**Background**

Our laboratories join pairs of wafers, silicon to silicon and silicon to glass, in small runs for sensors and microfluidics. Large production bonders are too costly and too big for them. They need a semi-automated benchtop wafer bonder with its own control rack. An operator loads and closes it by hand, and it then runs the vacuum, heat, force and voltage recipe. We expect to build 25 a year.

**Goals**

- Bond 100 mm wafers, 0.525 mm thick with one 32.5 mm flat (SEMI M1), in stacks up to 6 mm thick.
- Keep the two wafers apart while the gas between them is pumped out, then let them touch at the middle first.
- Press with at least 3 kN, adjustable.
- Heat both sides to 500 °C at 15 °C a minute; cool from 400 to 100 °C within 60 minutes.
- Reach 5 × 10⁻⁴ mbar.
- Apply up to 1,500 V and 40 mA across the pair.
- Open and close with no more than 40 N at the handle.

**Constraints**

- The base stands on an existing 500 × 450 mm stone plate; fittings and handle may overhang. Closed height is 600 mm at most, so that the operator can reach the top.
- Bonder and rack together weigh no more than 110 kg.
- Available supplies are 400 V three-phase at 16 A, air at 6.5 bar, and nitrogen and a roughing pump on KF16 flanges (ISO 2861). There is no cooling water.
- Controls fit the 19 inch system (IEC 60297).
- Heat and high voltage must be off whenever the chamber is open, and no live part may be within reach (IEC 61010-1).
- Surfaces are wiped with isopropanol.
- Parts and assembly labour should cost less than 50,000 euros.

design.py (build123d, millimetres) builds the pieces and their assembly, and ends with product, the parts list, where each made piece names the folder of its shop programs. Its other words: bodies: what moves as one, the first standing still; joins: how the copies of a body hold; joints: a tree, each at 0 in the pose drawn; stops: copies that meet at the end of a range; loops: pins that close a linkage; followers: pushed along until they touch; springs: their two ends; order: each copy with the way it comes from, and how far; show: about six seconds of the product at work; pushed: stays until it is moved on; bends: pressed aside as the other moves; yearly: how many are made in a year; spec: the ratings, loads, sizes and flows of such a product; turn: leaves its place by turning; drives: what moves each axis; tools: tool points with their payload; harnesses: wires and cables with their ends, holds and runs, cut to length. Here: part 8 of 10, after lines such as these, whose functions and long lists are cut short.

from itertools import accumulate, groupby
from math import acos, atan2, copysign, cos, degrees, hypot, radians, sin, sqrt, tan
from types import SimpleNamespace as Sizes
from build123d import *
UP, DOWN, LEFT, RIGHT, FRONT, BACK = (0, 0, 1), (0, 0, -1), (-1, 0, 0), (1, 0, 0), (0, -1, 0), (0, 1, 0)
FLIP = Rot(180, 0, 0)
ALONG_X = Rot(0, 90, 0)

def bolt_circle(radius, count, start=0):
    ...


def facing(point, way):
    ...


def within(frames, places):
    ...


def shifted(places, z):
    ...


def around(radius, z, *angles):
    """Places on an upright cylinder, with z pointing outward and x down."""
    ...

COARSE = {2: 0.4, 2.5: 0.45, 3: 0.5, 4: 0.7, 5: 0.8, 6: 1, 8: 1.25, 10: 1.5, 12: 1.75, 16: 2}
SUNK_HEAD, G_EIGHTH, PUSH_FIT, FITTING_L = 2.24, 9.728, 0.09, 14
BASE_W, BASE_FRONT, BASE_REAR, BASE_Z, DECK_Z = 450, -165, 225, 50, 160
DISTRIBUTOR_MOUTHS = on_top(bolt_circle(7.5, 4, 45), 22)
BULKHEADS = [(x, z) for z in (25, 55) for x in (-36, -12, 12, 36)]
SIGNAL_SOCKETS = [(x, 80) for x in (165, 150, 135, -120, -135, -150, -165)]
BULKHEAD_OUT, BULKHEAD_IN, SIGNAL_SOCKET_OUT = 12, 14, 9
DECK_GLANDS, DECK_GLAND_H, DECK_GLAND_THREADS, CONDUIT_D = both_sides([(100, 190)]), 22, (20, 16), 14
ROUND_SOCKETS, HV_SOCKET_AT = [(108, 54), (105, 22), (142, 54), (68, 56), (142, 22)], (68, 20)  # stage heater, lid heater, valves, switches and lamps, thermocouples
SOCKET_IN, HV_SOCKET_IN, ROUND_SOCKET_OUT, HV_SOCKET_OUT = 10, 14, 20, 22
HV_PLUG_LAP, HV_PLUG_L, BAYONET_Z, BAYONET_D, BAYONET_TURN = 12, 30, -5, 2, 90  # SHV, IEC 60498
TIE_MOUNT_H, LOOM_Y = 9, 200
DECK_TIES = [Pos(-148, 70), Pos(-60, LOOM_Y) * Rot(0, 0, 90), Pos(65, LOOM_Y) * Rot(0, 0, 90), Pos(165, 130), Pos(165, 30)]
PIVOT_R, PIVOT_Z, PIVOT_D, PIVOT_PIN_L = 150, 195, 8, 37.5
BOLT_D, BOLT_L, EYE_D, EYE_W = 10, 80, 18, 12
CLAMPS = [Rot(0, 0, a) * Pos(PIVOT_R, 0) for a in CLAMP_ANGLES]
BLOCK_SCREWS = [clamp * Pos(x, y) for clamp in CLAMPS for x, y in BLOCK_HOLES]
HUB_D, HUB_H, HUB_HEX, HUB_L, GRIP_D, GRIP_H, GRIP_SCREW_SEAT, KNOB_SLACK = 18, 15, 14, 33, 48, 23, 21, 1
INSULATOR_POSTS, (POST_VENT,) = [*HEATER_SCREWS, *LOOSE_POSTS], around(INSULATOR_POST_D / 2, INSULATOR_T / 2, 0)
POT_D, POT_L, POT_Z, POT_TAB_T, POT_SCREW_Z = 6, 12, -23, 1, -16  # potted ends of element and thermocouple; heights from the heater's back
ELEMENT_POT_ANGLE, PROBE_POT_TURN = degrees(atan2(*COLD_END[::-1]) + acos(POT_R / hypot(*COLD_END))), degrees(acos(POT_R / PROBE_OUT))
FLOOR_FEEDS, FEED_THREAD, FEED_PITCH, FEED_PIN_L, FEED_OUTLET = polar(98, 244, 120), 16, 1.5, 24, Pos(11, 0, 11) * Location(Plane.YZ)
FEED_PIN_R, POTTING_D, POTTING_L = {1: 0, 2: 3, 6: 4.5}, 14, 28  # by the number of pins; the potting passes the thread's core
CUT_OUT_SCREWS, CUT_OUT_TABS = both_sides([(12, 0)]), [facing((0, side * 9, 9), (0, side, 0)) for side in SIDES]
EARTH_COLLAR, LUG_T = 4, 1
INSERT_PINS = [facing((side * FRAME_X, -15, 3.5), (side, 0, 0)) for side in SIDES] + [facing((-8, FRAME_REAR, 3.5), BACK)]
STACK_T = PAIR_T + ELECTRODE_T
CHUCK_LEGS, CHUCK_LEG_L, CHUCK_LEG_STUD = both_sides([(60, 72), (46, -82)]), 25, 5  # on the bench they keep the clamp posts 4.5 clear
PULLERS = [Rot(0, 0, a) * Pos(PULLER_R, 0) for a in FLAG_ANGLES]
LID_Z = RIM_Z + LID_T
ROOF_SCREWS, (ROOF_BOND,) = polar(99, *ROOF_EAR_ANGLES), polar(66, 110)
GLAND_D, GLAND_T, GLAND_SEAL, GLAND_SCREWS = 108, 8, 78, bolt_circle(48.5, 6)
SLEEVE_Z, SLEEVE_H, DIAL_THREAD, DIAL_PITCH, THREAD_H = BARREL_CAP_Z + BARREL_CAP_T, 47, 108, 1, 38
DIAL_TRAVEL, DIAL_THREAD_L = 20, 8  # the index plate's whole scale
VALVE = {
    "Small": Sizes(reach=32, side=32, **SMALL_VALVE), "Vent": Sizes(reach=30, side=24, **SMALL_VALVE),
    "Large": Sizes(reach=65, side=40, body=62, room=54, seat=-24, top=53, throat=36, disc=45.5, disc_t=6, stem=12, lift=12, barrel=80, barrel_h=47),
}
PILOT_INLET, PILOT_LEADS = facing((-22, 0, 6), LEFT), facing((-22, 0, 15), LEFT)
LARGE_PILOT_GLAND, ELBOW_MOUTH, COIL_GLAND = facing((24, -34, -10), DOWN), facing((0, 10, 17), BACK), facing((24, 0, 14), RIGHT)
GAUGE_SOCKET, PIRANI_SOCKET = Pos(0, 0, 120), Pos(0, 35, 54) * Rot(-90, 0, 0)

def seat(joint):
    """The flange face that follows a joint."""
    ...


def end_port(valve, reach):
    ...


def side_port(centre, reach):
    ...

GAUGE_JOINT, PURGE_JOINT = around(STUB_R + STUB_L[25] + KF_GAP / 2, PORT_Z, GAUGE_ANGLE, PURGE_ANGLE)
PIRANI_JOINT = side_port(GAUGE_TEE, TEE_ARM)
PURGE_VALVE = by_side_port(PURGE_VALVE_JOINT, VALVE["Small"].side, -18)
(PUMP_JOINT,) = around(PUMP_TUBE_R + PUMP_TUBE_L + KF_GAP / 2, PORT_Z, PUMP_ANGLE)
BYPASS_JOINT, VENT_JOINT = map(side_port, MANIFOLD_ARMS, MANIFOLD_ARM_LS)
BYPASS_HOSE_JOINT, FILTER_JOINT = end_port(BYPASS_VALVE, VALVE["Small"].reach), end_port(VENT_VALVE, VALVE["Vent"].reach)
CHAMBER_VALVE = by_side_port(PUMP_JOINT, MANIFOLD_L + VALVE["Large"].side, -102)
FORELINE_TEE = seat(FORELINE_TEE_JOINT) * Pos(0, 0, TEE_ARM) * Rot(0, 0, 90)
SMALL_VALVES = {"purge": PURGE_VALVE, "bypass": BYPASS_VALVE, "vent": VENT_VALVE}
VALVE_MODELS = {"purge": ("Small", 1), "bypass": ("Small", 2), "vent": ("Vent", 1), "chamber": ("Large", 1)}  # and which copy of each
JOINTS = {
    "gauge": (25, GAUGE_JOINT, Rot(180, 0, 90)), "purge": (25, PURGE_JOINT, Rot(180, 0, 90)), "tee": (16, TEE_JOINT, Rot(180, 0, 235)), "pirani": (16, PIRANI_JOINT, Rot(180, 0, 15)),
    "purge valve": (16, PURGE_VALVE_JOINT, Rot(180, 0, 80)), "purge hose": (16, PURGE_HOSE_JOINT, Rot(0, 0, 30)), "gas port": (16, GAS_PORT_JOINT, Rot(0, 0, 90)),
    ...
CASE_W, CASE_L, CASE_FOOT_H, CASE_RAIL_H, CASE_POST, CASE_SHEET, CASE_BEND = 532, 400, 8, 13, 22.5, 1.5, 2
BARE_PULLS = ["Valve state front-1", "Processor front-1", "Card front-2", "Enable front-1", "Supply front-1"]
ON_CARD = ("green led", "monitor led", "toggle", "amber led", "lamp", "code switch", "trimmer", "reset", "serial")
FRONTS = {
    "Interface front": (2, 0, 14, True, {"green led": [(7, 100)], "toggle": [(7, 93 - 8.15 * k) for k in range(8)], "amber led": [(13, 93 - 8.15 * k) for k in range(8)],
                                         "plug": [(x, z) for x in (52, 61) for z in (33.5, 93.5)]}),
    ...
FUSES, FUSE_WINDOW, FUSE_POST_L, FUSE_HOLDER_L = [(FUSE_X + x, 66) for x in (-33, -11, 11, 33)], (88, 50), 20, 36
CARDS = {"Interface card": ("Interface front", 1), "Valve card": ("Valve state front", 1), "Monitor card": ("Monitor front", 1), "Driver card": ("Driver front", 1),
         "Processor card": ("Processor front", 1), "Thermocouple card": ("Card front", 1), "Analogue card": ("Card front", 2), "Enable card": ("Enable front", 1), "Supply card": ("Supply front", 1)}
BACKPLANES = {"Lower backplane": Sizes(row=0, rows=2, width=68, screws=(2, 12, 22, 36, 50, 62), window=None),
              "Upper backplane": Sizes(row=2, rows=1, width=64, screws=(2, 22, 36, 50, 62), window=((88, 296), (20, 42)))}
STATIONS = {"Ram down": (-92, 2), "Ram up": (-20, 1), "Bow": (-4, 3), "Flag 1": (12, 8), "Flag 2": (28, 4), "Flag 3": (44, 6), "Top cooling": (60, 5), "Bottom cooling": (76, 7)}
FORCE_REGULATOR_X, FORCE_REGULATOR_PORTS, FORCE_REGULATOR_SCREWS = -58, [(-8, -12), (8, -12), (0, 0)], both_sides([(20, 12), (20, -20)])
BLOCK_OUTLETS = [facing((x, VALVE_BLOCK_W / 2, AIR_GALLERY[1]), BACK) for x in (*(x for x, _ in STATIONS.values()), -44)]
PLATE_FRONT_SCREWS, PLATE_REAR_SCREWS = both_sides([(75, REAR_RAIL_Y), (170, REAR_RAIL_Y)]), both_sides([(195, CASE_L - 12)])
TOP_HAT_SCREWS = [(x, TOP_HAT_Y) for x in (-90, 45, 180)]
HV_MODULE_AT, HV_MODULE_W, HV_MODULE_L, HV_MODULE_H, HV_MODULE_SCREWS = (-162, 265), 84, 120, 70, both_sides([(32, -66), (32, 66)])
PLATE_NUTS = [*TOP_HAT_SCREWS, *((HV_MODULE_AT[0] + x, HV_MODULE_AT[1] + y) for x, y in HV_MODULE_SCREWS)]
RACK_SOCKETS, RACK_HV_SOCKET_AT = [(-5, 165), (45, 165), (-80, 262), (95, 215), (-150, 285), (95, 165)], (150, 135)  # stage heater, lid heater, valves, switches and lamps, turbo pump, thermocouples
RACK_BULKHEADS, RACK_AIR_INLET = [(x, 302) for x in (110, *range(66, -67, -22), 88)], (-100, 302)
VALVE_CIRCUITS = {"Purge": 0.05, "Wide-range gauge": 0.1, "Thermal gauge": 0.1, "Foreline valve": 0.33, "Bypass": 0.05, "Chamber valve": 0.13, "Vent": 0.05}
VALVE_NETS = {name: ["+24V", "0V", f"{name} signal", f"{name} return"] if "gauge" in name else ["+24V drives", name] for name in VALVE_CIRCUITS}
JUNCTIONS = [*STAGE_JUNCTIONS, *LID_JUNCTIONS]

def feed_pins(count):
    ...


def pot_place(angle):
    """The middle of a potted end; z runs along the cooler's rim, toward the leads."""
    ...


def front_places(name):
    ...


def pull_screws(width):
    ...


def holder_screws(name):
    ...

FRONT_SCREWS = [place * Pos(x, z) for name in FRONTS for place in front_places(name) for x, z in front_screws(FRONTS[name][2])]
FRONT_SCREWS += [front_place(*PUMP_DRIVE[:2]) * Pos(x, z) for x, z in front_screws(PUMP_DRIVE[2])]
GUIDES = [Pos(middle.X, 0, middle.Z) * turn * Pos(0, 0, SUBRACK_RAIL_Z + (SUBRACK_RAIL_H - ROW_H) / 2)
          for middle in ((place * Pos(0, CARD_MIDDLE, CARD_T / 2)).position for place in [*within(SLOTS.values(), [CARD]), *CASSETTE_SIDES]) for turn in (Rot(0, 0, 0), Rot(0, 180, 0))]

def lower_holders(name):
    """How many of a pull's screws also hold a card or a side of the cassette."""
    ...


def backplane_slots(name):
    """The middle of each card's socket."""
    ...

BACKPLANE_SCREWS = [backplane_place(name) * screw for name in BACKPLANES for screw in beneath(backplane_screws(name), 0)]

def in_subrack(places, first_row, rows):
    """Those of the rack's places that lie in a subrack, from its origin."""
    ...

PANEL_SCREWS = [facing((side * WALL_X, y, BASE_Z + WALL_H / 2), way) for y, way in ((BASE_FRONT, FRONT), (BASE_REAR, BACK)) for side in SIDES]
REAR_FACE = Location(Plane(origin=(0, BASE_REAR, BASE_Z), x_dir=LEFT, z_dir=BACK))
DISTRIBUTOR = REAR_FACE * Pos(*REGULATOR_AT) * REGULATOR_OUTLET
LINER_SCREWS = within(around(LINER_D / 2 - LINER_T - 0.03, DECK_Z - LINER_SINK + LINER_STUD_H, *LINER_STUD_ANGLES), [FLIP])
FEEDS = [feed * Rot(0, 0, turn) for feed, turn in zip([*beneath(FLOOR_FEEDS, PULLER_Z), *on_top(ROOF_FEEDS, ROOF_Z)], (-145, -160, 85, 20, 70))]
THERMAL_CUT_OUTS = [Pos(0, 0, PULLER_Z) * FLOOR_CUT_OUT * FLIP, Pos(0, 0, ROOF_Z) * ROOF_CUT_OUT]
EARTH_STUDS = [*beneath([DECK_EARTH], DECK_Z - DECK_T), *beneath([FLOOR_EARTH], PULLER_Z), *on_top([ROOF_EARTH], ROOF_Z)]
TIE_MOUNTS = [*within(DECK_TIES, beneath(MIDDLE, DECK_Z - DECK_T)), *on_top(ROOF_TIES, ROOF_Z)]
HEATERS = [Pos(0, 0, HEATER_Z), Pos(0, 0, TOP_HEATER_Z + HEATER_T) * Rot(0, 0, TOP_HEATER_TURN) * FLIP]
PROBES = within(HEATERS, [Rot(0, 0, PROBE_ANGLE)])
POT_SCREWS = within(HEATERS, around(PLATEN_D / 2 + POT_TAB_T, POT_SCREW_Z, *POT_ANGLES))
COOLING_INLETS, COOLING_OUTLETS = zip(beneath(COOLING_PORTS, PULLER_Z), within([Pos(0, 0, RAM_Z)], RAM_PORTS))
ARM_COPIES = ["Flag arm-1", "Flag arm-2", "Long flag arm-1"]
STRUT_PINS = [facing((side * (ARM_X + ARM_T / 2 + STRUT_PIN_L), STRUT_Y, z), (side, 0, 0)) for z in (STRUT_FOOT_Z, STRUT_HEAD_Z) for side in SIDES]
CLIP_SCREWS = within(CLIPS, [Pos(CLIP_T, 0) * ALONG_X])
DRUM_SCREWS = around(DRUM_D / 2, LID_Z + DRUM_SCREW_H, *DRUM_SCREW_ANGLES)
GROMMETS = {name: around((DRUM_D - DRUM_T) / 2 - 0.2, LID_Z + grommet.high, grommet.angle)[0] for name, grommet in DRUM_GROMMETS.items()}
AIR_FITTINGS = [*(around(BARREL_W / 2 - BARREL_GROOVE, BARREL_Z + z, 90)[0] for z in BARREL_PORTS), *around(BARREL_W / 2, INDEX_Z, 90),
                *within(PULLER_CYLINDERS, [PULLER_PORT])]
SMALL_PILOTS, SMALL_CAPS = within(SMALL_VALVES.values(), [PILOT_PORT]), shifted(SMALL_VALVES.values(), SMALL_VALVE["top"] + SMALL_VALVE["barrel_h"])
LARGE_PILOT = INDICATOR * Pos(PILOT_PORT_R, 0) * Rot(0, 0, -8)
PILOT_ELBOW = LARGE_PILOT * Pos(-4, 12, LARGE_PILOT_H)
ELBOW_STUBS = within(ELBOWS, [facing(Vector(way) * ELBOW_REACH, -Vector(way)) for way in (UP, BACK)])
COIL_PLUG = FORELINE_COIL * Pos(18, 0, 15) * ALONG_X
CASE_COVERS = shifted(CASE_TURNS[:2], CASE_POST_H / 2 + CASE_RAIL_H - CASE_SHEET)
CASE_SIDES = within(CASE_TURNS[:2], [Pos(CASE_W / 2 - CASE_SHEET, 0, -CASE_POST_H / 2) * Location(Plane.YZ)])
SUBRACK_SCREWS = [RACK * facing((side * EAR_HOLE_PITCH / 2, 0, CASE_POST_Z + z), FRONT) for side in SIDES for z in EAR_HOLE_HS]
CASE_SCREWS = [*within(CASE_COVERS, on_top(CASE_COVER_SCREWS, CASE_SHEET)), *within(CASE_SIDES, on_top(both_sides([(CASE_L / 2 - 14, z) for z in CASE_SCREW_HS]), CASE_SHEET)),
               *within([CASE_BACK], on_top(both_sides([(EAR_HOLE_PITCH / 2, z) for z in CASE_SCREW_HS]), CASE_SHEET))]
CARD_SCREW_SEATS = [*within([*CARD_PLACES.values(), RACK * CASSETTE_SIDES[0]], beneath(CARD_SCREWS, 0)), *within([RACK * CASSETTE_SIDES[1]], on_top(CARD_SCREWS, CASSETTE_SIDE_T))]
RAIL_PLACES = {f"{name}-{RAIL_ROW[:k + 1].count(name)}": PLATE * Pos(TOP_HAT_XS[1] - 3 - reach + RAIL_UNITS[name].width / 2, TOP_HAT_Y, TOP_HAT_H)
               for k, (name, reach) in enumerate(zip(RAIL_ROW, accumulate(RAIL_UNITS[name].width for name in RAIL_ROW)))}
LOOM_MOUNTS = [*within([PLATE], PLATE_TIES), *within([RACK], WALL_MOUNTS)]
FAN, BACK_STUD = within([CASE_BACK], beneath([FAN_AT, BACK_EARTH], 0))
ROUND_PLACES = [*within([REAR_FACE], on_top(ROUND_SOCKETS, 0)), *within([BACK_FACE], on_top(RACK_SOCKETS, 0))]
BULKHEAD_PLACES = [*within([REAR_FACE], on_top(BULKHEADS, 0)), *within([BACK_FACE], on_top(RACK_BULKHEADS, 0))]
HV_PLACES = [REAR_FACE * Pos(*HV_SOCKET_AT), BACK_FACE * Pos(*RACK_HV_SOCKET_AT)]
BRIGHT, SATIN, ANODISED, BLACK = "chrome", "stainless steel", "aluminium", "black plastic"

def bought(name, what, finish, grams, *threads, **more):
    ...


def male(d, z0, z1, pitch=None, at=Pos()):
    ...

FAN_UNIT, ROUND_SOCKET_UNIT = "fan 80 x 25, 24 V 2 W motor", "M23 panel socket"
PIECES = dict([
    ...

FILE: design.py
    bought("Mains gland", "cable gland M20x1.5, 7 to 13 mm", SATIN, 32, male(20, 0, -9, 1.5)),
    bought("Top-hat rail", "DIN rail TS35x7.5", "zinc steel", 110),
    bought("End clamp", "DIN rail end clamp", "grey plastic", 8),
    bought("Phase terminals", "DIN rail terminal block, 3 ways, 4 mm2", "grey plastic", 36),
    bought("Control terminals", "DIN rail terminal block, 2 ways bridged, 4 mm2", "grey plastic", 25),
    bought("Neutral terminals", "DIN rail terminal block, 5 ways bridged, 4 mm2", "#2f62c0 plastic", 62),
    bought("Earth terminals", "DIN rail earth terminal block, 6 ways bonded to the rail, 4 mm2", "#8cb030 plastic", 110),
    bought("Contactor", "DIN rail contactor 3-pole 400 V 9 A, coil 24 V 3 W", "#d8d8d8 plastic", 190),
    bought("Solid-state relay", "DIN rail solid-state relay 230 V 20 A with heat sink, input 24 V", BLACK, 240),
    bought("Power supply", "DIN rail power supply 230 V to 24 V 96 W", "#2c4a86 plastic", 420),
    bought("High-voltage module", "high-voltage supply module 230 V to 2 kV 50 mA, 120 W, with bleeder", ANODISED, 1000),
    bought("Fan", FAN_UNIT, BLACK, 55),
    bought("Fan rotor", FAN_UNIT, BLACK, 30),
    bought("Grille", "finger guard 80", BLACK, 8, material="ABS"),
])


# ---------------------------------------------------------------- product: order of assembly


def each(name, count, first=1):
    return [f"{name}-{first + k}" for k in range(count)]


def numbered(number, *names):
    return [f"{name}-{number}" for name in names]


def way(place, local=UP):
    return list((place * Pos(*local)).position - place.position)


def put(copies, towards=UP, travel=60):
    return {"put": [copies] if isinstance(copies, str) else copies, "from": list(towards), "travel": travel}


def in_turn(copies, towards=UP, travel=60):
    return [put(copy, towards, travel) for copy in copies]


def along_axes(name, places, travel=25, first=1):
    """One step for each copy, which comes along its own axis."""
    return [put(copy, way(place), travel) for copy, place in zip(each(name, len(places), first), places)]


def built_aside(name, steps, towards=UP, travel=100):
    return [{"group": name, "steps": steps}, put(f"@{name}", towards, travel)]


def copies_in(steps):
    return [copy for step in steps for copy in (copies_in(step["steps"]) if "steps" in step else step["put"]) if not copy.startswith("@")]


def joint_copies(name):
    """Centring ring, seal, jaw, strap and wing nut of a clamped joint."""
    size = JOINTS[name][0]
    number = [other for other in JOINTS if JOINTS[other][0] == size].index(name) + 1
    return [*numbered(number, *(f"KF{size} {part}" for part in ("ring", "seal", "clamp jaw", "clamp strap"))), f"Wing nut-{list(JOINTS).index(name) + 1}"]


def ring_steps(name):
    return in_turn(joint_copies(name)[:2], way(JOINTS[name][1]), 10)


def closing_steps(name):
    """Where there is no room beneath, the jaw is laid on from above and turned round the flanges."""
    _, place, turn = JOINTS[name]
    jaw, strap, nut = joint_copies(name)[2:]
    clamp = place * turn
    if name in ("gauge", "purge", "bypass hose"):
        first = {**put(jaw, way(clamp, BACK), 50), "turn": {"at": list(clamp.position), "axis": way(clamp), "angle": 180}}
    elif name == "gas port":
        first = {"put": [jaw], "path": [way(clamp, move) for move in ((0, -18, 0), (14, -6, 0), (50, 0, 0))]}
    elif name == "filter":
        first = {"put": [jaw], "path": [way(clamp, move) for move in ((0, -17, 0), (0, 0, 70))]}
    else:
        first = put(jaw, way(clamp, FRONT), 50)
    return [first, *in_turn([strap, nut], way(clamp, BACK), 30)]


def clamped_on(name, *steps):
    """A fitting, built aside by those steps, goes onto the joint and is clamped."""
    return [*ring_steps(name), *built_aside(f"{name} fitting", list(steps), way(JOINTS[name][1]), 15), *closing_steps(name)]


def hose_steps(hose, *ends):
    # The hose is bent to its way by hand
    return [*(step for end in ends for step in ring_steps(end)), {"put": [hose], "in_place": "threaded"}, *(step for end in ends for step in closing_steps(end))]


def small_valve_steps(name):
    (word, number), n, valve = VALVE_MODELS[name], list(SMALL_VALVES).index(name) + 1, SMALL_VALVES[name]
    return [put(numbered(number, f"{word} valve body", f"{word} poppet", f"{word} valve cap")), put(f"Small pilot-{n}", way(valve, LEFT)), put(f"Port plug-{n}", way(valve, BACK))]


def swing_clamp_steps(n, clamp):
    out = way(clamp, RIGHT)
    return built_aside(f"swing clamp {n}", [*in_turn(numbered(n, "Clamp block", "Buffer screw", "Swing bolt")), put(f"Pivot pin-{n}", way(clamp, BACK)),
                                            *in_turn(numbered(n, "Knob hub", "Star grip", "Grip screw"), out)], out)


def puller_steps(n, puller):
    inward, across = way(puller, LEFT), way(puller, BACK)
    cylinder = [put(f"Puller bracket-{n}"), put(numbered(n, "Puller cylinder", "Puller rod"), inward), put(each("Puller cylinder screw", 2, 2 * n - 1), way(puller, RIGHT)),
                put(f"Air fitting-{3 + n}", across)]
    return built_aside(f"puller {n}", [*in_turn(numbered(n, "Puller housing", "Puller bellows")), *built_aside(f"lever {n}", in_turn(numbered(n, "Puller lever", "Lever collar")), UP, 120),
                                       put(each("Lever washer", 2, 2 * n - 1), DOWN), put(f"Lever pin-{n}", across), put(f"Puller seal-{n}", UP, 80),
                                       *built_aside(f"puller drive {n}", cylinder, inward), put(each("Bracket screw", 2, 2 * n - 1), inward), put(f"Clevis pin-{n}", across)], DOWN)


def flag_steps(n):
    arm = [*in_turn([ARM_COPIES[n - 1], *numbered(n, "Blade washer", "Blade screw")]), *in_turn(numbered(n, "Flag blade", "Blade nut"), DOWN)]
    return [*in_turn(numbered(n, "Flag spring", "Flag slider"), DOWN), put(f"Flag post-{n}"), *built_aside(f"flag arm {n}", arm), put(f"Flag screw-{n}")]

def heater_steps(n, out):
    back = -Vector(out)
    heater = [put(f"Heater plate-{n}"), put(f"Heating element-{n}", back), put(f"Heater thermocouple-{n}", way(PROBES[n - 1], RIGHT)), put(f"Probe screw-{n}", back)]
    posts = each("Insulator post", len(INSULATOR_POSTS), (n - 1) * len(INSULATOR_POSTS) + 1)
    return [put(f"Insulator-{n}", out, 100), put(posts, out, 100), *built_aside(f"heater {n}", heater, out), put(each("Heater screw", 3, 3 * n - 2), out),
            *along_axes("Clip screw", POT_SCREWS[2 * n - 2:2 * n], 8, len(CLIP_SCREWS) + 2 * n - 1)]


def potting_step(n):
    return {"put": [f"Terminal potting-{n}"], "in_place": "poured"}


def terminal_steps(n, out):
    """Cut-out and earth stud beside a heater's feedthrough."""
    return [put([f"Thermal cut-out-{n}", f"Earth stud-{n + 1}"], out), put([*each("Mount screw", 2, len(TIE_MOUNTS) + 2 * n - 1), f"Earth nut-{n + 1}"], out)]


def front_modules():
    """For each front: its copy, its card, its fittings, and what is screwed on."""
    counts, cards = {}, {f"{front}-{number}": card for card, (front, number) in CARDS.items()}

    def take(name, count=1):
        counts[name] = counts.get(name, 0) + count
        return each(name, count, counts[name] - count + 1)

    for name, (_, _, width, has_pull, fittings) in FRONTS.items():
        for _ in front_places(name):
            (front,), holders, lower = take(name), len(holder_screws(name)), lower_holders(name)
            yield Sizes(front=front, card=cards.get(front), fittings={kind: take(kind.capitalize(), len(points)) for kind, points in fittings.items()},
                        pull=take(f"Pull {width}", has_pull), strip=take(f"Pull strip {width}", has_pull and front not in BARE_PULLS),
                        pull_screws=take("Long pull screw", lower) + take("Pull screw", has_pull * len(pull_screws(width)) - lower),
                        holders=take("Card holder", holders) + take("Lower holder", lower), holder_screws=take("Holder screw", holders))


MODULES = list(front_modules())
# The parts of each panel unit that lie before and behind the front
UNIT_PARTS = {"pressure switch": ("display", "collar"), "controller": ("display", "collar"), "main switch": ("handle", "block"), "heater switch": ("handle", "block")}
FITTING_NUTS = {"phase lamp": "Large lamp nut", "warning lamp": "Small lamp nut", "earth socket": "Socket nut"}
STATION_COPIES = ["Station valve-1", "Lift valve-1", *each("Station valve", len(STATIONS) - 2, 2)]


def card_number(name):
    return list(CARDS).index(name) + 1


def card_steps(module):
    n, soldered = card_number(module.card), [copies for kind, copies in module.fittings.items() if kind in ON_CARD]
    return [*built_aside(module.card, in_turn([f"{module.card}-1", f"Card plug-{n}", *soldered], RIGHT, 20), BACK, 30), put(each("Card screw", 2, 2 * n - 1), LEFT, 10)]


def backplane_steps(name):
    return built_aside(name, [put(f"{name}-1"), put([f"Card socket-{card_number(card)}" for card in backplane_slots(name)], FRONT, 15)], BACK, 70)


CASSETTE_STEPS = [
    *built_aside("valve block", [
        put("Valve block-1"), put(each("Gallery plug", 2), LEFT, 10), put(each("Gallery plug", 2, 3), RIGHT, 10), put([*STATION_COPIES, "Force regulator-1"]),
        put(each("Station screw", 2 * len(STATIONS) + len(FORCE_REGULATOR_SCREWS))), put("Lift regulator-1", BACK, 10), put([*each("Air fitting", len(BLOCK_OUTLETS), len(AIR_FITTINGS) + 1), "Inlet fitting-1"], BACK, 10),
        put([*each("Air fitting", 2, len(AIR_FITTINGS) + len(BLOCK_OUTLETS) + 1), *each("Silencer", 2, 2)], FRONT, 10),
        *in_turn(["Cassette side-1", each("Mounting screw", 2, 14)], LEFT, 10), *in_turn(["Cassette side-2", each("Mounting screw", 2, 16)], RIGHT, 10)], BACK, 40),
    put(each("Card screw", 2, 2 * len(CARDS) + 1), LEFT, 10), put(each("Card screw", 2, 2 * len(CARDS) + 3), RIGHT, 10),
]
FUSE_STEPS = [*built_aside("fuses", [put("Fuse carrier-1"), put(each("Fuse holder", len(FUSES)), FRONT), put(each("Holder nut", len(FUSES)), BACK)], BACK, 30), put(each("Card screw", 4, len(CARD_SCREW_SEATS) + 5), BACK),
              *in_turn(["Fuse plate-1", each("Card screw", 4, len(CARD_SCREW_SEATS) + 1)], FRONT)]


def module_steps(module):
    steps = [put(module.front)]
    for kind, copies in module.fittings.items():
        if kind in UNIT_PARTS:
            for copy in copies:
                before, rear = (copy.replace("-", f" {part}-") for part in UNIT_PARTS[kind])
                steps += [put([copy, before], FRONT, 120), put(rear, BACK, 120)]
        elif kind not in ON_CARD:
            steps.append(put(copies, FRONT))
        if kind in FITTING_NUTS:
            steps.append(put(each(FITTING_NUTS[kind], len(copies)), BACK))
    steps += [put(copies, side) for copies, side in ((module.pull, FRONT), (module.strip, FRONT), (module.holders, BACK), (module.pull_screws, BACK), (module.holder_screws, FRONT)) if copies]
    steps += card_steps(module) if module.card else {"Pneumatic front-1": CASSETTE_STEPS, "Fuse front-1": FUSE_STEPS}.get(module.front, [])
    return built_aside(module.front, steps, FRONT, 220)


BASE_STEPS = [
    put(["Left wall-1", "Right wall-1"]), put("Deck-1"), put(each("Deck screw", 4)), put(each("Deck cap", 4)), put(each("Foot nut", 4), DOWN), put(each("Levelling foot", 4), DOWN),
    put(numbered(1, "Cable gland", "Hose gland")), put("Stop legend-1"), put(["Stop switch-1", "Stop button-1"]), put("Stop nut-1", DOWN), put(each("Status lamp", 5), RIGHT),
    put("Strut hanger-1", DOWN), put(each("Hanger screw", 2)),
    put(["Earth stud-1", *each("Tie mount", len(DECK_TIES))], DOWN), put(["Earth nut-1", *each("Mount screw", len(DECK_TIES))], DOWN),
    *built_aside("chamber", [*in_turn(numbered(1, "Chamber floor", "Chamber wall")), *along_axes("KF25 stub", [GAUGE_JOINT, PURGE_JOINT]), *along_axes("Pump tube", [PUMP_JOINT]),
                             put("Chamber flange-1")]),
    *in_turn(numbered(1, "Lid seal", "Seal keeper")), put(each("Keeper screw", 6)),
    *(step for n, clamp in enumerate(CLAMPS, 1) for step in swing_clamp_steps(n, clamp)), put(each("Block screw", 8), DOWN),
    put("Hinge shim-1"),
    *built_aside("hinge block", [put("Hinge block-1"), put("Stop pin-1", RIGHT, 130), put("Hinge set screw-2", BACK), put(["Lid switch-1", "Lid plunger-1"], FRONT), put(each("Bracket screw", 2, 7), FRONT),
                                 put(["Hinge switch-1", "Hinge plunger-1"], LEFT), put(each("Bracket screw", 2, 9), LEFT)]),
    put(each("Block screw", 4, len(BLOCK_SCREWS) + 1), DOWN), put(each("Slot shutter", 2), UP, 20), put(each("Shutter screw", 4), UP, 20),
    *(put(numbered(n, "Gas spring rod", "Gas spring tube"), UP, 200) for n in (1, 2)),
    put(each("Strut spacer", 2), DOWN), *along_axes("Strut pin", STRUT_PINS[:2], 35),
]
STAGE_STEPS = [
    put([*each("Feedthrough seal", 2), "Feedthrough seal-6"], DOWN), put(numbered(1, "Power feedthrough", "Thermocouple feedthrough", "Relief valve"), DOWN),
    put(numbered(1, "Cooling fitting", "Cooling silencer"), DOWN), *terminal_steps(1, DOWN),
    *(step for n, puller in enumerate(PULLERS, 1) for step in puller_steps(n, puller)), put(each("Puller screw", 6), DOWN),
    *built_aside("liner", [put("Liner-1"), *along_axes("Liner screw", LINER_SCREWS), *along_axes("Liner nut", within(LINER_SCREWS, [FLIP]))]),
    *in_turn(numbered(1, "Cooler seal", "Bottom cooler"), UP, 100), put(each("Cooler screw", 6)), *in_turn(numbered(1, "Probe spring", "Chuck thermocouple", "Sheath screw")), *heater_steps(1, UP), put("Earth screw-1", UP, 100),
    potting_step(1), put(each("Stage post", 3), UP, 100), *built_aside("stage ring", [put("Stage ring-1"), put(each("Locating pin", 2)), put(each("Locating nut", 2), DOWN)]), put(each("Stage screw", 3)),
]
FLAG_NUMBERS = (1, 2, 3)
CHUCK_STEPS = [
    *built_aside("chuck", [
        *in_turn(numbered(1, "Chuck frame", "Chuck insert")), *along_axes("Insert pin", INSERT_PINS, 30), put(each("Chuck leg", len(CHUCK_LEGS)), DOWN),
        put(each("Clamp spring", 2), DOWN), put(each("Clamp post", 2), DOWN), put(each("Clamp arm", 2)), put(each("Clamp screw", 2)),
        put(each("Flag guide", 3), DOWN), put(each("Guide screw", 6), DOWN), *(step for n in FLAG_NUMBERS for step in flag_steps(n))]),
    *in_turn([*each("Wafer", 2), "Clamping glass-1"]),
    *built_aside("electrode", [put(numbered(1, "Electrode", "Electrode plug")), put(each("Electrode leaf", 2)), put(each("Leaf screw", 4))]),
]
# The press is built and wired on the roof, where tools reach it from all sides, and is then lowered into the cup.
ROOF_STEPS = built_aside("roof", [
    put("Cup roof-1"), put("Roof seal-1", DOWN), put("Flange seal-1"), put("Earth screw-2", DOWN),
    *built_aside("ram", in_turn(numbered(1, "Ram", "Ram bellows", "Bellows flange"), UP, 160)), put("Ram key-1", RIGHT),
    put([*each("Key screw", 2), *each("Flange screw", 6)]), put("Cooling fitting-2", BACK), put("Cooling silencer-2", FRONT),
    *terminal_steps(2, UP), put(each("Tie mount", 2, len(DECK_TIES) + 1)), put(each("Mount screw", 2, len(DECK_TIES) + 1)),
    put(each("Feedthrough seal", 3, 3)), put([*numbered(2, "Power feedthrough", "Thermocouple feedthrough"), "High-voltage feedthrough-1"]),
    put(each("Ram seal", 2), DOWN), *built_aside("top cooler", [*in_turn(numbered(1, "Top cooler", "Cooler lid")), put("Finger post-1", FRONT)], DOWN),
    put(each("Flange screw", 4, len(GLAND_SCREWS) + 1), DOWN), *in_turn(numbered(1, "Bow spring", "Bow pin"), DOWN),
    *heater_steps(2, DOWN), potting_step(2), *in_turn(numbered(1, "Small foil", "Middle foil", "Large foil", "Pressure insert"), DOWN),
    put(each("Insert clip", 3), DOWN), *along_axes("Clip screw", CLIP_SCREWS, 7), put("Contact finger-1", DOWN), put("Finger screw-1", FRONT),
])
LID_STEPS = built_aside("lid", [
    *in_turn(numbered(1, "Lid", "Cup wall")), *ROOF_STEPS, put(each("Roof screw", len(ROOF_SCREWS)), UP, 80), put(each("Pillar", 6), UP, 100),
    *built_aside("drum back", [put("Drum back-1"), *(put(f"{name}-1", way(place), 10) for name, place in GROMMETS.items())], UP, 200),
    *built_aside("handle", [put("Handle tube-1"), {"put": ["Handle sleeve-1"], "along": "Handle tube-1"}, put("Handle yoke-1", BACK), put(each("Handle screw", 2), DOWN)], FRONT),
    put(each("Yoke screw", 2)), put("Yoke front screw-1", FRONT), put(each("Cover spacer", 8)), put("Lid cover-1", UP, 200), put(each("Cover screw", 8)), put(each("Tab screw", 2)),
    put(each("Hinge arm", 2)), put(each("Arm screw", 4)), put("Hinge bush-1", RIGHT, 25), put("Hinge bush-2", LEFT, 25),
    put(each("Pillar shim", 6)), put("Top plate-1", UP, 100), put(each("Pillar screw", 6)), *along_axes("Drum screw", DRUM_SCREWS[2:], first=3),
    *built_aside("barrel", [put("Cylinder barrel-1"), put("Rod seal-1", DOWN), put("Ram bush-1", DOWN)]),
    put("Stud seal-1", UP, 60), *built_aside("piston", in_turn(numbered(1, "Piston", "Piston seal"))), put("Tail rod-1"),
    *built_aside("cylinder cap", [put("Cylinder cap-1"), put("Rod seal-2"), put("Cap seal-1", DOWN)], UP, 130), put(each("Barrel screw", 4), UP, 100), put("Passage seal-1"),
    *built_aside("bow piston", in_turn(numbered(1, "Bow piston", "Bow seal"))),
    *built_aside("thread sleeve", in_turn(numbered(1, "Thread sleeve", "Zero ring", "Neck seal", "Drag ring")), UP, 120), put(each("Sleeve screw", 4)),
    put("Zero screw-1", way(Rot(0, 0, 60), RIGHT)), put("Dial-1", UP, 100), *in_turn(numbered(1, "Bow head", "Rod cap")), put("Index plate-1", FRONT), put(each("Index screw", 2), FRONT),
    put(each("Air fitting", 3), BACK), put("Drum-1", UP, 280), *along_axes("Drum screw", DRUM_SCREWS[:2]),
])
ROUND_COPIES = [copy for k in range(len(ROUND_PLACES)) for copy in numbered(k + 1, "Round socket", "Socket insert")]
# The gas springs' heads are pinned, and taken off again, with the lid open on its stop, where the springs stand at their free length
CLOSING_STEPS = [
    put("Hinge pin-1", RIGHT, 140), put("Hinge set screw-1"), put(each("Strut spacer", 2, 3), BACK, 20), *along_axes("Strut pin", STRUT_PINS[2:], 35, 3),
    *built_aside("rear panel", [
        put("Rear panel-1"),
        *(step for n in (1, 2) for step in built_aside(f"elbow {n}", [put(f"Service elbow-{n}"), put(f"KF16 stub-{1 + 2 * n}"), put(f"KF16 stub-{2 + 2 * n}", BACK)], BACK)),
        put(each("Elbow screw", 4), FRONT), put(["Air regulator-1", "High-voltage socket-1", *ROUND_COPIES[:2 * len(ROUND_SOCKETS)], *each("Bulkhead union", len(BULKHEADS)), *each("Signal socket", len(SIGNAL_SOCKETS))], BACK),
        put([*each("Large panel nut", len(ROUND_SOCKETS) + 1), *each("Small panel nut", len(BULKHEADS) + 1)], FRONT), put("Air distributor-1", RIGHT, 15)], BACK),
    put("Front panel-1", FRONT), *along_axes("Panel screw", PANEL_SCREWS), {"put": ["Bottom panel-1"], "path": [[0, 0, -15], [0, BASE_FRONT - BASE_REAR, 0]]}, put(each("Bottom screw", 4), DOWN),
]
# Each branch is clamped together on the bench and then hung on the chamber.
BRANCH_STEPS = [
    *clamped_on("gauge", put(numbered(1, "Gauge head", "Gauge housing"))),
    *clamped_on("purge", put("Reducer-1"), *clamped_on("tee", put("Tee-1"), *clamped_on("purge valve", *small_valve_steps("purge"), put("Purge orifice-1", way(PURGE_VALVE, DOWN)))), *clamped_on("pirani", put("Thermal gauge-1"))),
    *clamped_on(
        "pump", put("Manifold-1"), *along_axes("KF16 stub", [BYPASS_JOINT, VENT_JOINT]), put(numbered(1, "Large valve body", "Large poppet", "Large valve barrel", "Position indicator"), way(PUMP_JOINT)),
        *built_aside("large pilot", [*in_turn(numbered(1, "Large pilot", "Elbow fitting"), way(CHAMBER_VALVE)), put("Silencer-1", way(LARGE_PILOT, RIGHT), 10)], way(CHAMBER_VALVE)),
        put("Banjo screw-1", way(CHAMBER_VALVE)),
        *clamped_on("turbo", put(numbered(1, "Turbo case", "Turbo rotor")),
                    *clamped_on("riser", put(numbered(1, "Foreline valve", "Foreline plunger", "Foreline coil", "Coil plug")), *clamped_on("foreline tee", put("Tee-2")))),
        *clamped_on("bypass", *small_valve_steps("bypass")),
        *clamped_on("vent", *small_valve_steps("vent")), *clamped_on("filter", put("Vent adapter-1"), put(numbered(1, "Vent filter", "Filter cap"), way(FILTER_JOINT), 20))),
]
HOSE_STEPS = [*hose_steps("Purge hose-1", "purge hose", "gas port"), *hose_steps("Bypass hose-1", "bypass hose", "bypass end"), *hose_steps("Foreline hose-1", "foreline hose", "pump port")]
RACK_SOCKET_COPIES, RACK_BULKHEAD_COPIES = ROUND_COPIES[2 * len(ROUND_SOCKETS):], each("Bulkhead union", len(RACK_BULKHEADS), len(BULKHEADS) + 1)
LOOM_MOUNT_COPIES = each("Tie mount", len(LOOM_MOUNTS), len(TIE_MOUNTS) + 1)
LOOM_SCREW_COPIES = each("Mount screw", len(LOOM_MOUNTS), len(TIE_MOUNTS) + 2 * len(THERMAL_CUT_OUTS) + 1)
BACK_STEPS = built_aside("case back", [
    put("Case back-1"), put([*RACK_SOCKET_COPIES, *RACK_BULKHEAD_COPIES, "High-voltage socket-2", *numbered(1, "Air inlet", "Mains gland", "Grille")], BACK, 20),
    put([*each("Large panel nut", len(RACK_SOCKETS) + 1, len(ROUND_SOCKETS) + 2), *each("Small panel nut", len(RACK_BULKHEADS) + 1, len(BULKHEADS) + 2), "Inlet nut-1", "Earth stud-4"], FRONT, 20),
    put(numbered(1, "Fan", "Fan rotor"), FRONT), put([*each("Grille screw", 4), "Stud nut-1"], BACK), put([*each("Grille nut", 4), "Earth nut-4"], FRONT)], BACK)
# The rack is wired while its covers, sides and blank fronts are off.
RACK_STEPS = built_aside("rack", [
    put([*each("Case post", 4), *each("Case rail", 4)]), {"group": "mounting plate", "steps": [put("Mounting plate-1"), put(each("Clinch nut", len(PLATE_NUTS)), DOWN)]},
    {"put": ["@mounting plate"], "path": [[0, 0, 10], [0, CASE_L, 0]]}, put(each("Mounting screw", 2, len(PLATE_FRONT_SCREWS) + 1), UP, 15),
    put(numbered(1, "Lower subrack", "Upper subrack"), FRONT, 250), *along_axes("Subrack screw", SUBRACK_SCREWS), put(each("Mounting screw", len(PLATE_FRONT_SCREWS)), DOWN, 15),
    put(each("Card guide", len(GUIDES))[::2], UP, 10), put(each("Card guide", len(GUIDES))[1::2], DOWN, 10),
    *(step for name in BACKPLANES for step in backplane_steps(name)), put(each("Backplane screw", len(BACKPLANE_SCREWS)), BACK, 15),
    put(numbered(1, "Top-hat rail", "High-voltage module")), put(each("Mounting screw", len(TOP_HAT_SCREWS) + len(HV_MODULE_SCREWS), 7)), *in_turn(RAIL_PLACES, UP, 20),
    *(put(copy, way(mount), 15) for mount, *copies in zip(LOOM_MOUNTS, LOOM_MOUNT_COPIES, LOOM_SCREW_COPIES) for copy in copies),
    *(step for module in MODULES if module.pull for step in module_steps(module)), put([*numbered(1, "Pump drive", "Pump display"), *each("Pump key", 4)], FRONT, 180), *BACK_STEPS,
    put([module.front for module in MODULES if not module.pull], FRONT), put(each("Front screw", len(FRONT_SCREWS)), FRONT), *along_axes("Case cover", CASE_COVERS), *along_axes("Case side", CASE_SIDES),
    *along_axes("Case screw", CASE_SCREWS), put(each("Case foot", 4), DOWN),
])
PLUG_STEPS = [{**put(f"High-voltage plug-{n}", BACK), "turn": {"at": list(place.position), "axis": way(place), "angle": -BAYONET_TURN}} for n, place in enumerate(HV_PLACES, 1)]

# ---------------------------------------------------------------- product: bodies, joins and joints

CLAMP_NUMBERS, PAIR = (1, 2, 3, 4), (1, 2)
AIR_VALVES = [(f"{name} valve", word, n, VALVE[word], SMALL_VALVES.get(name, CHAMBER_VALVE)) for name, (word, n) in VALVE_MODELS.items()]
CARRIED = {
    "ram": [*numbered(1, "Ram", "Top cooler", "Small foil", "Middle foil", "Large foil", "Pressure insert", "Finger post", "Contact finger", "Finger screw", "Bow spring", "Piston", "Piston seal",
                      "Stud seal", "Tail rod", "Rod cap", "Cooler lid"), *numbered(2, "Cooling fitting", "Cooling silencer"),
            *copies_in(heater_steps(2, DOWN)), *each("Ram seal", 2), *each("Flange screw", 4, len(GLAND_SCREWS) + 1), *each("Insert clip", 3), *each("Clip screw", 3)],
    "bow pin": ["Bow pin-1"],
    "bow piston": numbered(1, "Bow piston", "Bow seal", "Bow head"),
    "dial": ["Dial-1"],
    **{f"flag {n}": copies_in(flag_steps(n)) for n in FLAG_NUMBERS},
    **{f"glass clamp {n}": numbered(n, "Clamp post", "Clamp arm", "Clamp screw") for n in PAIR},
}


def rest_of(steps):
    return [copy for copy in copies_in(steps) if not any(copy in body for body in CARRIED.values())]


def joint(name, kind, on, place, limits, axis=UP, moves=None, **more):
    return {"name": name, "type": kind, "on": on, "moves": moves or name, "at": list(place.position), "axis": way(place, axis), **({"range": limits} if limits else {}), **more}


def stop(name, at, *between):
    return {"joint": name, "at": at, "between": list(between)}


def fork(slotted, pinned, pin):
    return {"between": [slotted, pinned], "type": "slot", "at": list(pin.position), "axis": way(pin, BACK), "along": list(UP)}


def spring(copy, start, end, place, length):
    return {"copy": copy, "from": [start, list(place.position)], "to": [end, list((place * Pos(0, 0, length)).position)]}


def drive(name, by, rated, peak, speed):
    return {"joint": name, "by": by, "rated": rated, "peak": peak, "speed": speed, "brake": False}


def valve_flow(name, v, place):
    """Nitrogen comes from the gas port, and the bypass leads to the pump port."""
    chamber, outer = side_port(place, v.side - 8), end_port(place, v.reach - 8)
    gas_port, pump_port = shifted(ELBOW_STUBS[1::2], 6)
    inlet, outlet = {"purge valve": (gas_port, chamber), "vent valve": (outer, chamber), "bypass valve": (chamber, pump_port), "chamber valve": (chamber, outer)}[name]
    return {"of": "nitrogen", "bar": 1, "in": list(inlet.position), "out": list(outlet.position), "open": {name: v.lift}, "shut": {name: 0}}


def air_flow(inlet, outlet):
    return {"of": "air", "bar": 6, "in": list(inlet.position), "out": list(outlet.position)}


# The two flanges that each clamp draws together
FLANGE_PAIRS = {
    "gauge": ("KF25 stub-1", "Gauge head-1"), "purge": ("KF25 stub-2", "Reducer-1"), "tee": ("Reducer-1", "Tee-1"), "pirani": ("Tee-1", "Thermal gauge-1"),
    "purge valve": ("Tee-1", "Small valve body-1"), "purge hose": ("Small valve body-1", "Purge hose-1"), "gas port": ("KF16 stub-3", "Purge hose-1"),
    "pump": ("Pump tube-1", "Manifold-1"), "turbo": ("Large valve body-1", "Turbo case-1"),
    "bypass": ("KF16 stub-1", "Small valve body-2"), "vent": ("KF16 stub-2", "Vent valve body-1"), "filter": ("Vent valve body-1", "Vent adapter-1"),
    "bypass hose": ("Small valve body-2", "Bypass hose-1"), "riser": ("Turbo case-1", "Foreline valve-1"), "foreline tee": ("Foreline valve-1", "Tee-2"),
    "bypass end": ("Tee-2", "Bypass hose-1"), "foreline hose": ("Tee-2", "Foreline hose-1"), "pump port": ("KF16 stub-5", "Foreline hose-1"),
}
WELDS = [
    *(("Chamber wall-1", other) for other in ("Chamber floor-1", "Chamber flange-1", "Pump tube-1", *each("KF25 stub", 2))),
    ("Cup wall-1", "Lid-1"), ("Ram bellows-1", "Bellows flange-1"), ("Manifold-1", "Large valve body-1"),
    *(numbered(n, "Puller bellows", "Puller housing") for n in FLAG_NUMBERS), *(numbered(n, "Lever collar", "Puller lever") for n in FLAG_NUMBERS),
    *zip(each("KF16 stub", 6), ["Manifold-1", "Manifold-1", *sorted(2 * each("Service elbow", 2))]),
]
PRESSED = [
    *((cap, "Deck-1") for cap in each("Deck cap", 4)), *((lamp, "Right wall-1") for lamp in each("Status lamp", 5)), *((pin, "Chuck frame-1") for pin in each("Insert pin", 3)),
    *(numbered(n, "Lever pin", "Puller housing") for n in FLAG_NUMBERS), *(numbered(n, "Clevis pin", "Puller rod") for n in FLAG_NUMBERS),
    *(numbered(n, "Hinge bush", "Hinge arm") for n in PAIR), ("Ram bush-1", "Cylinder barrel-1"), ("Purge orifice-1", "Small valve body-1"), *((nut, "Mounting plate-1") for nut in each("Clinch nut", len(PLATE_NUTS))),
    *((copy, "Lower subrack-1" if in_subrack([guide], 0, 2) else "Upper subrack-1") for copy, guide in zip(each("Card guide", len(GUIDES)), GUIDES)),
]
SOLDERED = [
    *((copy, f"{module.card}-1") for module in MODULES for kind, copies in module.fittings.items() if kind in ON_CARD for copy in copies),
    *((f"Card plug-{card_number(card)}", f"{card}-1") for card in CARDS), *((f"Card socket-{card_number(card)}", f"{name}-1") for name in BACKPLANES for card in backplane_slots(name)),
]
KNOB_TURN, KNOB_OFF = (360 * length / COARSE[BOLT_D] for length in (KNOB_SLACK, BOLT_L + PIVOT_Z - LID_Z))
DIAL_RANGE = [round(-360 * STACK_T / DIAL_PITCH), round(360 * (DIAL_TRAVEL - STACK_T) / DIAL_PITCH)]


def all_of(name, numbers, value):
    return {f"{name} {n}": value for n in numbers}


# ---------------------------------------------------------------- product: air lines and cables


def end(copy, by, place):
    return {"on": copy, "by": by, "at": list(place.position), "out": way(place), "row": way(place, RIGHT), "keyed": "by a numbered sleeve"}


def behind(place, depth):
    return place * Pos(0, 0, -depth) * FLIP


def bulkhead(n):
    """The union's mouth inside the base or the rack."""
    return end(f"Bulkhead union-{n}", "fitting", behind(BULKHEAD_PLACES[n - 1], BULKHEAD_IN))


def air_fitting(n):
    return end(f"Air fitting-{n}", "fitting", AIR_FITTINGS[n - 1] * Pos(0, 0, FITTING_L))


def cooling_fitting(n):
    return end(f"Cooling fitting-{n}", "fitting", COOLING_INLETS[n - 1] * Pos(0, 0, FITTING_L))


def pilot_supply(n):
    return end("Air distributor-1", "fitting", DISTRIBUTOR * DISTRIBUTOR_MOUTHS[n - 1])


def signal_socket(n):
    return end(f"Signal socket-{n}", "M8 4", REAR_FACE * Pos(*SIGNAL_SOCKETS[n - 1], SIGNAL_SOCKET_OUT))


def line(name, first, last, length, points, **conductors):
    return {"name": name, "ends": {"a": first, "b": last}, "runs": [["a", length, *map(list, points), "b"]], **conductors}


def air_line(name, colour, first, last, length, points, d=4, of="PU"):
    return line(name, first, last, length, points, cables=[{"kind": f"{colour} {of} hose", "d": d, "from": "a", "to": "b"}])


def coil_cable(name, first, socket, length, points):
    cores = [[net, *pins, VALVE_CIRCUITS[name]] for net, pins in zip(VALVE_NETS[name], (("1", "1", "brown"), ("2", "3", "blue")))]
    return line(f"{name} cable", first, signal_socket(socket), length, points, cables=[{"kind": "grey 2x0.25 cable", "from": "a", "to": "b", "cores": cores}])


def gauge_cable(name, first, socket, length, points):
    cores = [["+24V", "1", "1", "brown", 0.1], ["0V", "2", "3", "blue", 0.1], [f"{name} signal", "3", "4", "black", 0.01], [f"{name} return", "5", "2", "white", 0.01]]
    return line(f"{name} cable", first, signal_socket(socket), length, points, cables=[{"kind": "grey 4x0.14 screened cable", "d": 4.4, "from": "a", "to": "b", "cores": cores}])


def pilot_cables(name, n, plug, lead_length, socket, length, points):
    """A small pilot's own leads end in a plug, from which a cable runs to the rear panel."""
    halves = [{"by": "Mini-Fit 2", "at": list(plug.position), "out": way(plug, out), "row": way(plug, RIGHT), "mates": mate} for out, mate in ((DOWN, f"{name} cable.a"), (UP, f"{name} leads.b"))]
    leads = [[net, f"a.{pin}", f"b.{pin}", f"AWG24 {colour}", VALVE_CIRCUITS[name]] for net, pin, colour in zip(VALVE_NETS[name], PAIR, ("red", "black"))]
    return [line(f"{name} leads", end(f"Small pilot-{n}", "lead", SMALL_PILOTS[n - 1] * PILOT_LEADS), halves[0], lead_length, [], wires=leads),
            coil_cable(name, halves[1], socket, length, points)]


def tied(harness, length, copy, place):
    """The line first runs that length to a cable tie on the copy."""
    tie = {"tie": copy, "at": list(place.position), "along": way(place)}
    return {**harness, "holds": {"tie": tie}, "runs": [["a", length, "tie", *harness["runs"][0][1:]]]}


def pilot_inlet(n):
    return end(f"Small pilot-{n}", "fitting", SMALL_PILOTS[n - 1] * PILOT_INLET)

VALVE_LINES = [
    air_line("Purge air", "yellow", pilot_inlet(1), pilot_supply(1), 900, [(-322, -62, 112), (-278, -25, 96), (-251, 55, 91), (-250, 200, 40), (-170, 320, 10), (80, 335, 15), (158, 290, 60)]),
    air_line("Vent air", "blue", pilot_inlet(3), pilot_supply(2), 350, [(265, 240, 70), (225, 315, 45), (168, 300, 60)]),
    tied(air_line("Chamber valve air", "blue", end("Elbow fitting-1", "fitting", PILOT_ELBOW * ELBOW_MOUTH), pilot_supply(3), 370, [(295, 250, 100), (230, 325, 70), (168, 305, 85)]),
         265, "Vent valve body-1", SMALL_CAPS[2] * Pos(0, 17.5, -8)),
    tied(air_line("Bypass air", "blue", pilot_inlet(2), pilot_supply(4), 430, [(327, 395, 190), (230, 360, 125), (160, 305, 98)]), 540, "Tee-2", FORELINE_TEE * Pos(21, -12.3, 0) * ALONG_X),
    *pilot_cables("Purge", 1, facing((-294, -55, 120), (0.7, 0.7, -0.1)), 60, 1, 500, [(-262, 15, 108), (-249, 70, 101), (-250, 220, 95), (-225, 315, 110), (-180, 315, 125)]),
    *pilot_cables("Bypass", 2, facing((352, 48, 212), (0.2, 0.3, -0.9)), 95, 5, 735, [(394, 110, 130), (446, 160, 102), (460, 215, 105), (360, 340, 80), (230, 375, 95), (150, 330, 125)]),
    *pilot_cables("Vent", 3, facing((282, 199, 103), (-0.3, 0.95, 0)), 50, 7, 245, [(245, 305, 105), (195, 325, 125)]),
    coil_cable("Chamber valve", end("Large pilot-1", "lead", LARGE_PILOT * LARGE_PILOT_GLAND), 6, 595, [(392, 110, 257), (365, 215, 225), (330, 300, 160), (240, 350, 135), (170, 330, 135)]),
    coil_cable("Foreline valve", end("Coil plug-1", "lead", COIL_PLUG * COIL_GLAND), 4, 715, [(452, 285, 200), (470, 295, 110), (440, 340, 30), (280, 395, 30), (140, 345, 110)]),
    gauge_cable("Thermal gauge", end("Thermal gauge-1", "RJ45", seat(PIRANI_JOINT) * PIRANI_SOCKET), 3, 550, [(-250, 10, 280), (-250, 70, 245), (-240, 150, 200), (-240, 290, 170), (-170, 335, 140)]),
    gauge_cable("Wide-range gauge", end("Gauge housing-1", "RJ45", seat(GAUGE_JOINT) * GAUGE_SOCKET), 2, 445, [(-338, 110, 182), (-326, 150, 170), (-255, 230, 154), (-225, 310, 145), (-175, 325, 135)]),
]
# Inside the base
STAGE_LINES = [
    air_line("Flag 1 air", "blue", air_fitting(4), bulkhead(8), 190, [(0, 100, 92), (-28, 162, 104)]),
    air_line("Flag 2 air", "blue", air_fitting(5), bulkhead(4), 320, [(-55, -28, 77), (-24, -20, 77), (-16, 60, 80), (-26, 162, 86)]),
    air_line("Flag 3 air", "blue", air_fitting(6), bulkhead(6), 295, [(50, -30, 86), (34, 15, 96), (14, 162, 103)]),
    air_line("Cooling air", "white", cooling_fitting(1), bulkhead(7), 235, [(14, 35, 104), (-10, 162, 105)], of="PTFE"),
]


def breakout(point, along):
    return {"at": list(point), "along": list(along)}


def on_mount(n, bundle):
    """A tie round a bundle of that diameter."""
    saddle = [*TIE_MOUNTS, *LOOM_MOUNTS][n - 1] * Pos(0, 0, TIE_MOUNT_H + bundle / 2)
    return {"tie": f"Tie mount-{n}", "at": list(saddle.position), "along": way(saddle, BACK)}


def in_gland(copy, at):
    return {"by": copy, "at": [*at, DECK_Z + DECK_GLAND_H - 3], "along": list(UP)}


def while_open(places):
    """Ends and ties on the cup's roof are made before the drum goes on."""
    return {name: {**place, "after": "Roof screw-1"} for name, place in places.items()}


def terminals(copy, by, place, pins, out=UP):
    """An end whose pins stand at those points of its face; wires are soldered on once they are threaded."""
    return {**end(copy, by, place), "out": way(place, out), "fitted_in_place": by == "solder", "pins": {str(n): list((place * Pos(*pin)).position) for n, pin in enumerate(pins, 1)}}


def round_socket(n, outer, inner=0):
    return terminals(f"Socket insert-{n}", "solder", behind(ROUND_PLACES[n - 1], SOCKET_IN), [*bolt_circle(6, outer), *bolt_circle(3, inner)])


def probe_socket(n, junctions):
    """The pins of those junctions in a socket that carries nothing but thermocouples."""
    first = 2 * JUNCTIONS.index(junctions[0])
    return terminals(f"Socket insert-{n}", "solder", behind(ROUND_PLACES[n - 1], SOCKET_IN), bolt_circle(6, 2 * len(JUNCTIONS))[first:first + 2 * len(junctions)])


def high_voltage_socket(n):
    """The centre contact, and the tag on the shell that takes the screen."""
    return terminals(f"High-voltage socket-{n}", "solder", behind(HV_PLACES[n - 1], HV_SOCKET_IN), [(0, 0), (5.5, 0)])


def signal_socket_back(n):
    return terminals(f"Signal socket-{n}", "solder", behind(REAR_FACE * Pos(*SIGNAL_SOCKETS[n - 1]), SOCKET_IN), bolt_circle(1.7, 4, 45))


FEED_COPIES = [*numbered(1, "Power feedthrough", "Thermocouple feedthrough"), *numbered(2, "Power feedthrough", "Thermocouple feedthrough"), "High-voltage feedthrough-1"]


def air_side(feed, *across):
    """Terminals in a feedthrough's cap."""
    return terminals(FEED_COPIES[feed], "solder", FEEDS[feed] * FEED_OUTLET * Pos(sum(across) / len(across), 0), [(x - sum(across) / len(across), 0) for x in across])


def vacuum_side(feed, count, heading):
    """A feedthrough's pins, which the leads leave level, toward that angle."""
    return {**terminals(FEED_COPIES[feed], "weld", FEEDS[feed] * Pos(0, 0, -FEED_PIN_L), feed_pins(count)), "out": way(Rot(0, 0, heading), RIGHT), "row": way(Rot(0, 0, heading), BACK)}


def potted_side(feed, heading):
    """The two leads that are welded to a power feedthrough leave its potting level, toward that angle."""
    mouth = Pos((FEEDS[feed] * Pos(0, 0, -FEED_PIN_L)).position) * around(POTTING_D / 2, 0, heading)[0] * Rot(0, 0, 90)
    return {**terminals(FEED_COPIES[feed], "weld", mouth, bolt_circle(1.2, 2)), "drawn": FEED_COPIES[feed].replace("Power feedthrough", "Terminal potting")}


def sleeve(copy, place, count):
    return terminals(copy, "lead", place, bolt_circle(1.2, count))


def cut_out_tab(n, tab):
    return end(f"Thermal cut-out-{n}", "spade 4.8", THERMAL_CUT_OUTS[n - 1] * CUT_OUT_TABS[tab])


def earth_lug(n, heading):
    lug = [*EARTH_STUDS, BACK_STUD][n - 1] * Pos(0, 0, EARTH_COLLAR)
    return {"on": f"Earth stud-{n}", "by": "ring M4", "at": list(lug.position), "out": way(Rot(0, 0, heading), RIGHT), "row": way(lug)}


HEATER_AMPS = 4.4


def mains_wire(net, first, last, colour, kind="PTFE"):
    return [net, first, last, f"0.75 mm2 {kind} flex 600 V {colour}", 0 if net == "PE" else HEATER_AMPS]


def type_k_wires(junctions, first, first_pin, last, last_pin, size="AWG28", kind="PTFE"):
    """A green and a white extension wire for each junction, IEC 60584-3."""
    legs = [(f"{junction} {sign}", colour) for junction in junctions for sign, colour in (("+", "green"), ("-", "white"))]
    return [[net, f"{first}.{first_pin + k}", f"{last}.{last_pin + k}", f"{size} {kind} flex {colour}", 0.001] for k, (net, colour) in enumerate(legs)]


def type_k_cable(junctions, first, last, d):
    cores = [[net, str(k), str(k), wire.split()[-1], amps] for k, (net, _, _, wire, amps) in enumerate(type_k_wires(junctions, first, 1, last, 1), 1)]
    return {"kind": f"green {len(cores)}x0.14 screened PTFE cable, twisted type K pairs", "d": d, "from": first, "to": last, "cores": cores}


def high_voltage_cable(first, last):
    """Its screen brings the bond current back from the vessel to the module."""
    return {"kind": "red silicone coax 3000 V", "d": 3.3, "from": first, "to": last, "cores": [["HV", "1", "1", "white 0.25 mm2", 0.05], ["HV return", "2", "2", "black 0.25 mm2", 0.05]]}


def pair_wires(nets, first, first_pin, last, last_pins, amps):
    return [[net, f"{first}.{first_pin + k}", f"{last}.{pin}", f"AWG24 PTFE {colour}", amps] for k, (net, pin, colour) in enumerate(zip(nets, last_pins, ("brown", "blue", "black", "white")))]


def heater_leads(name, n, feed, heading, length, points):
    """Extruded PTFE keeps them gas-tight from potting to potting; they run on the cooler's far side from the heater."""
    wires = [mains_wire(net, f"a.{pin}", f"b.{pin}", colour) for net, pin, colour in zip((f"{name} heater guarded L", "N"), PAIR, ("brown", "blue"))]
    return line(f"{name} heater leads", sleeve(f"Heating element-{n}", HEATERS[n - 1] * pot_place(ELEMENT_POT_ANGLE) * Pos(0, 0, POT_L / 2), 2), potted_side(feed, heading), length, points, wires=wires)
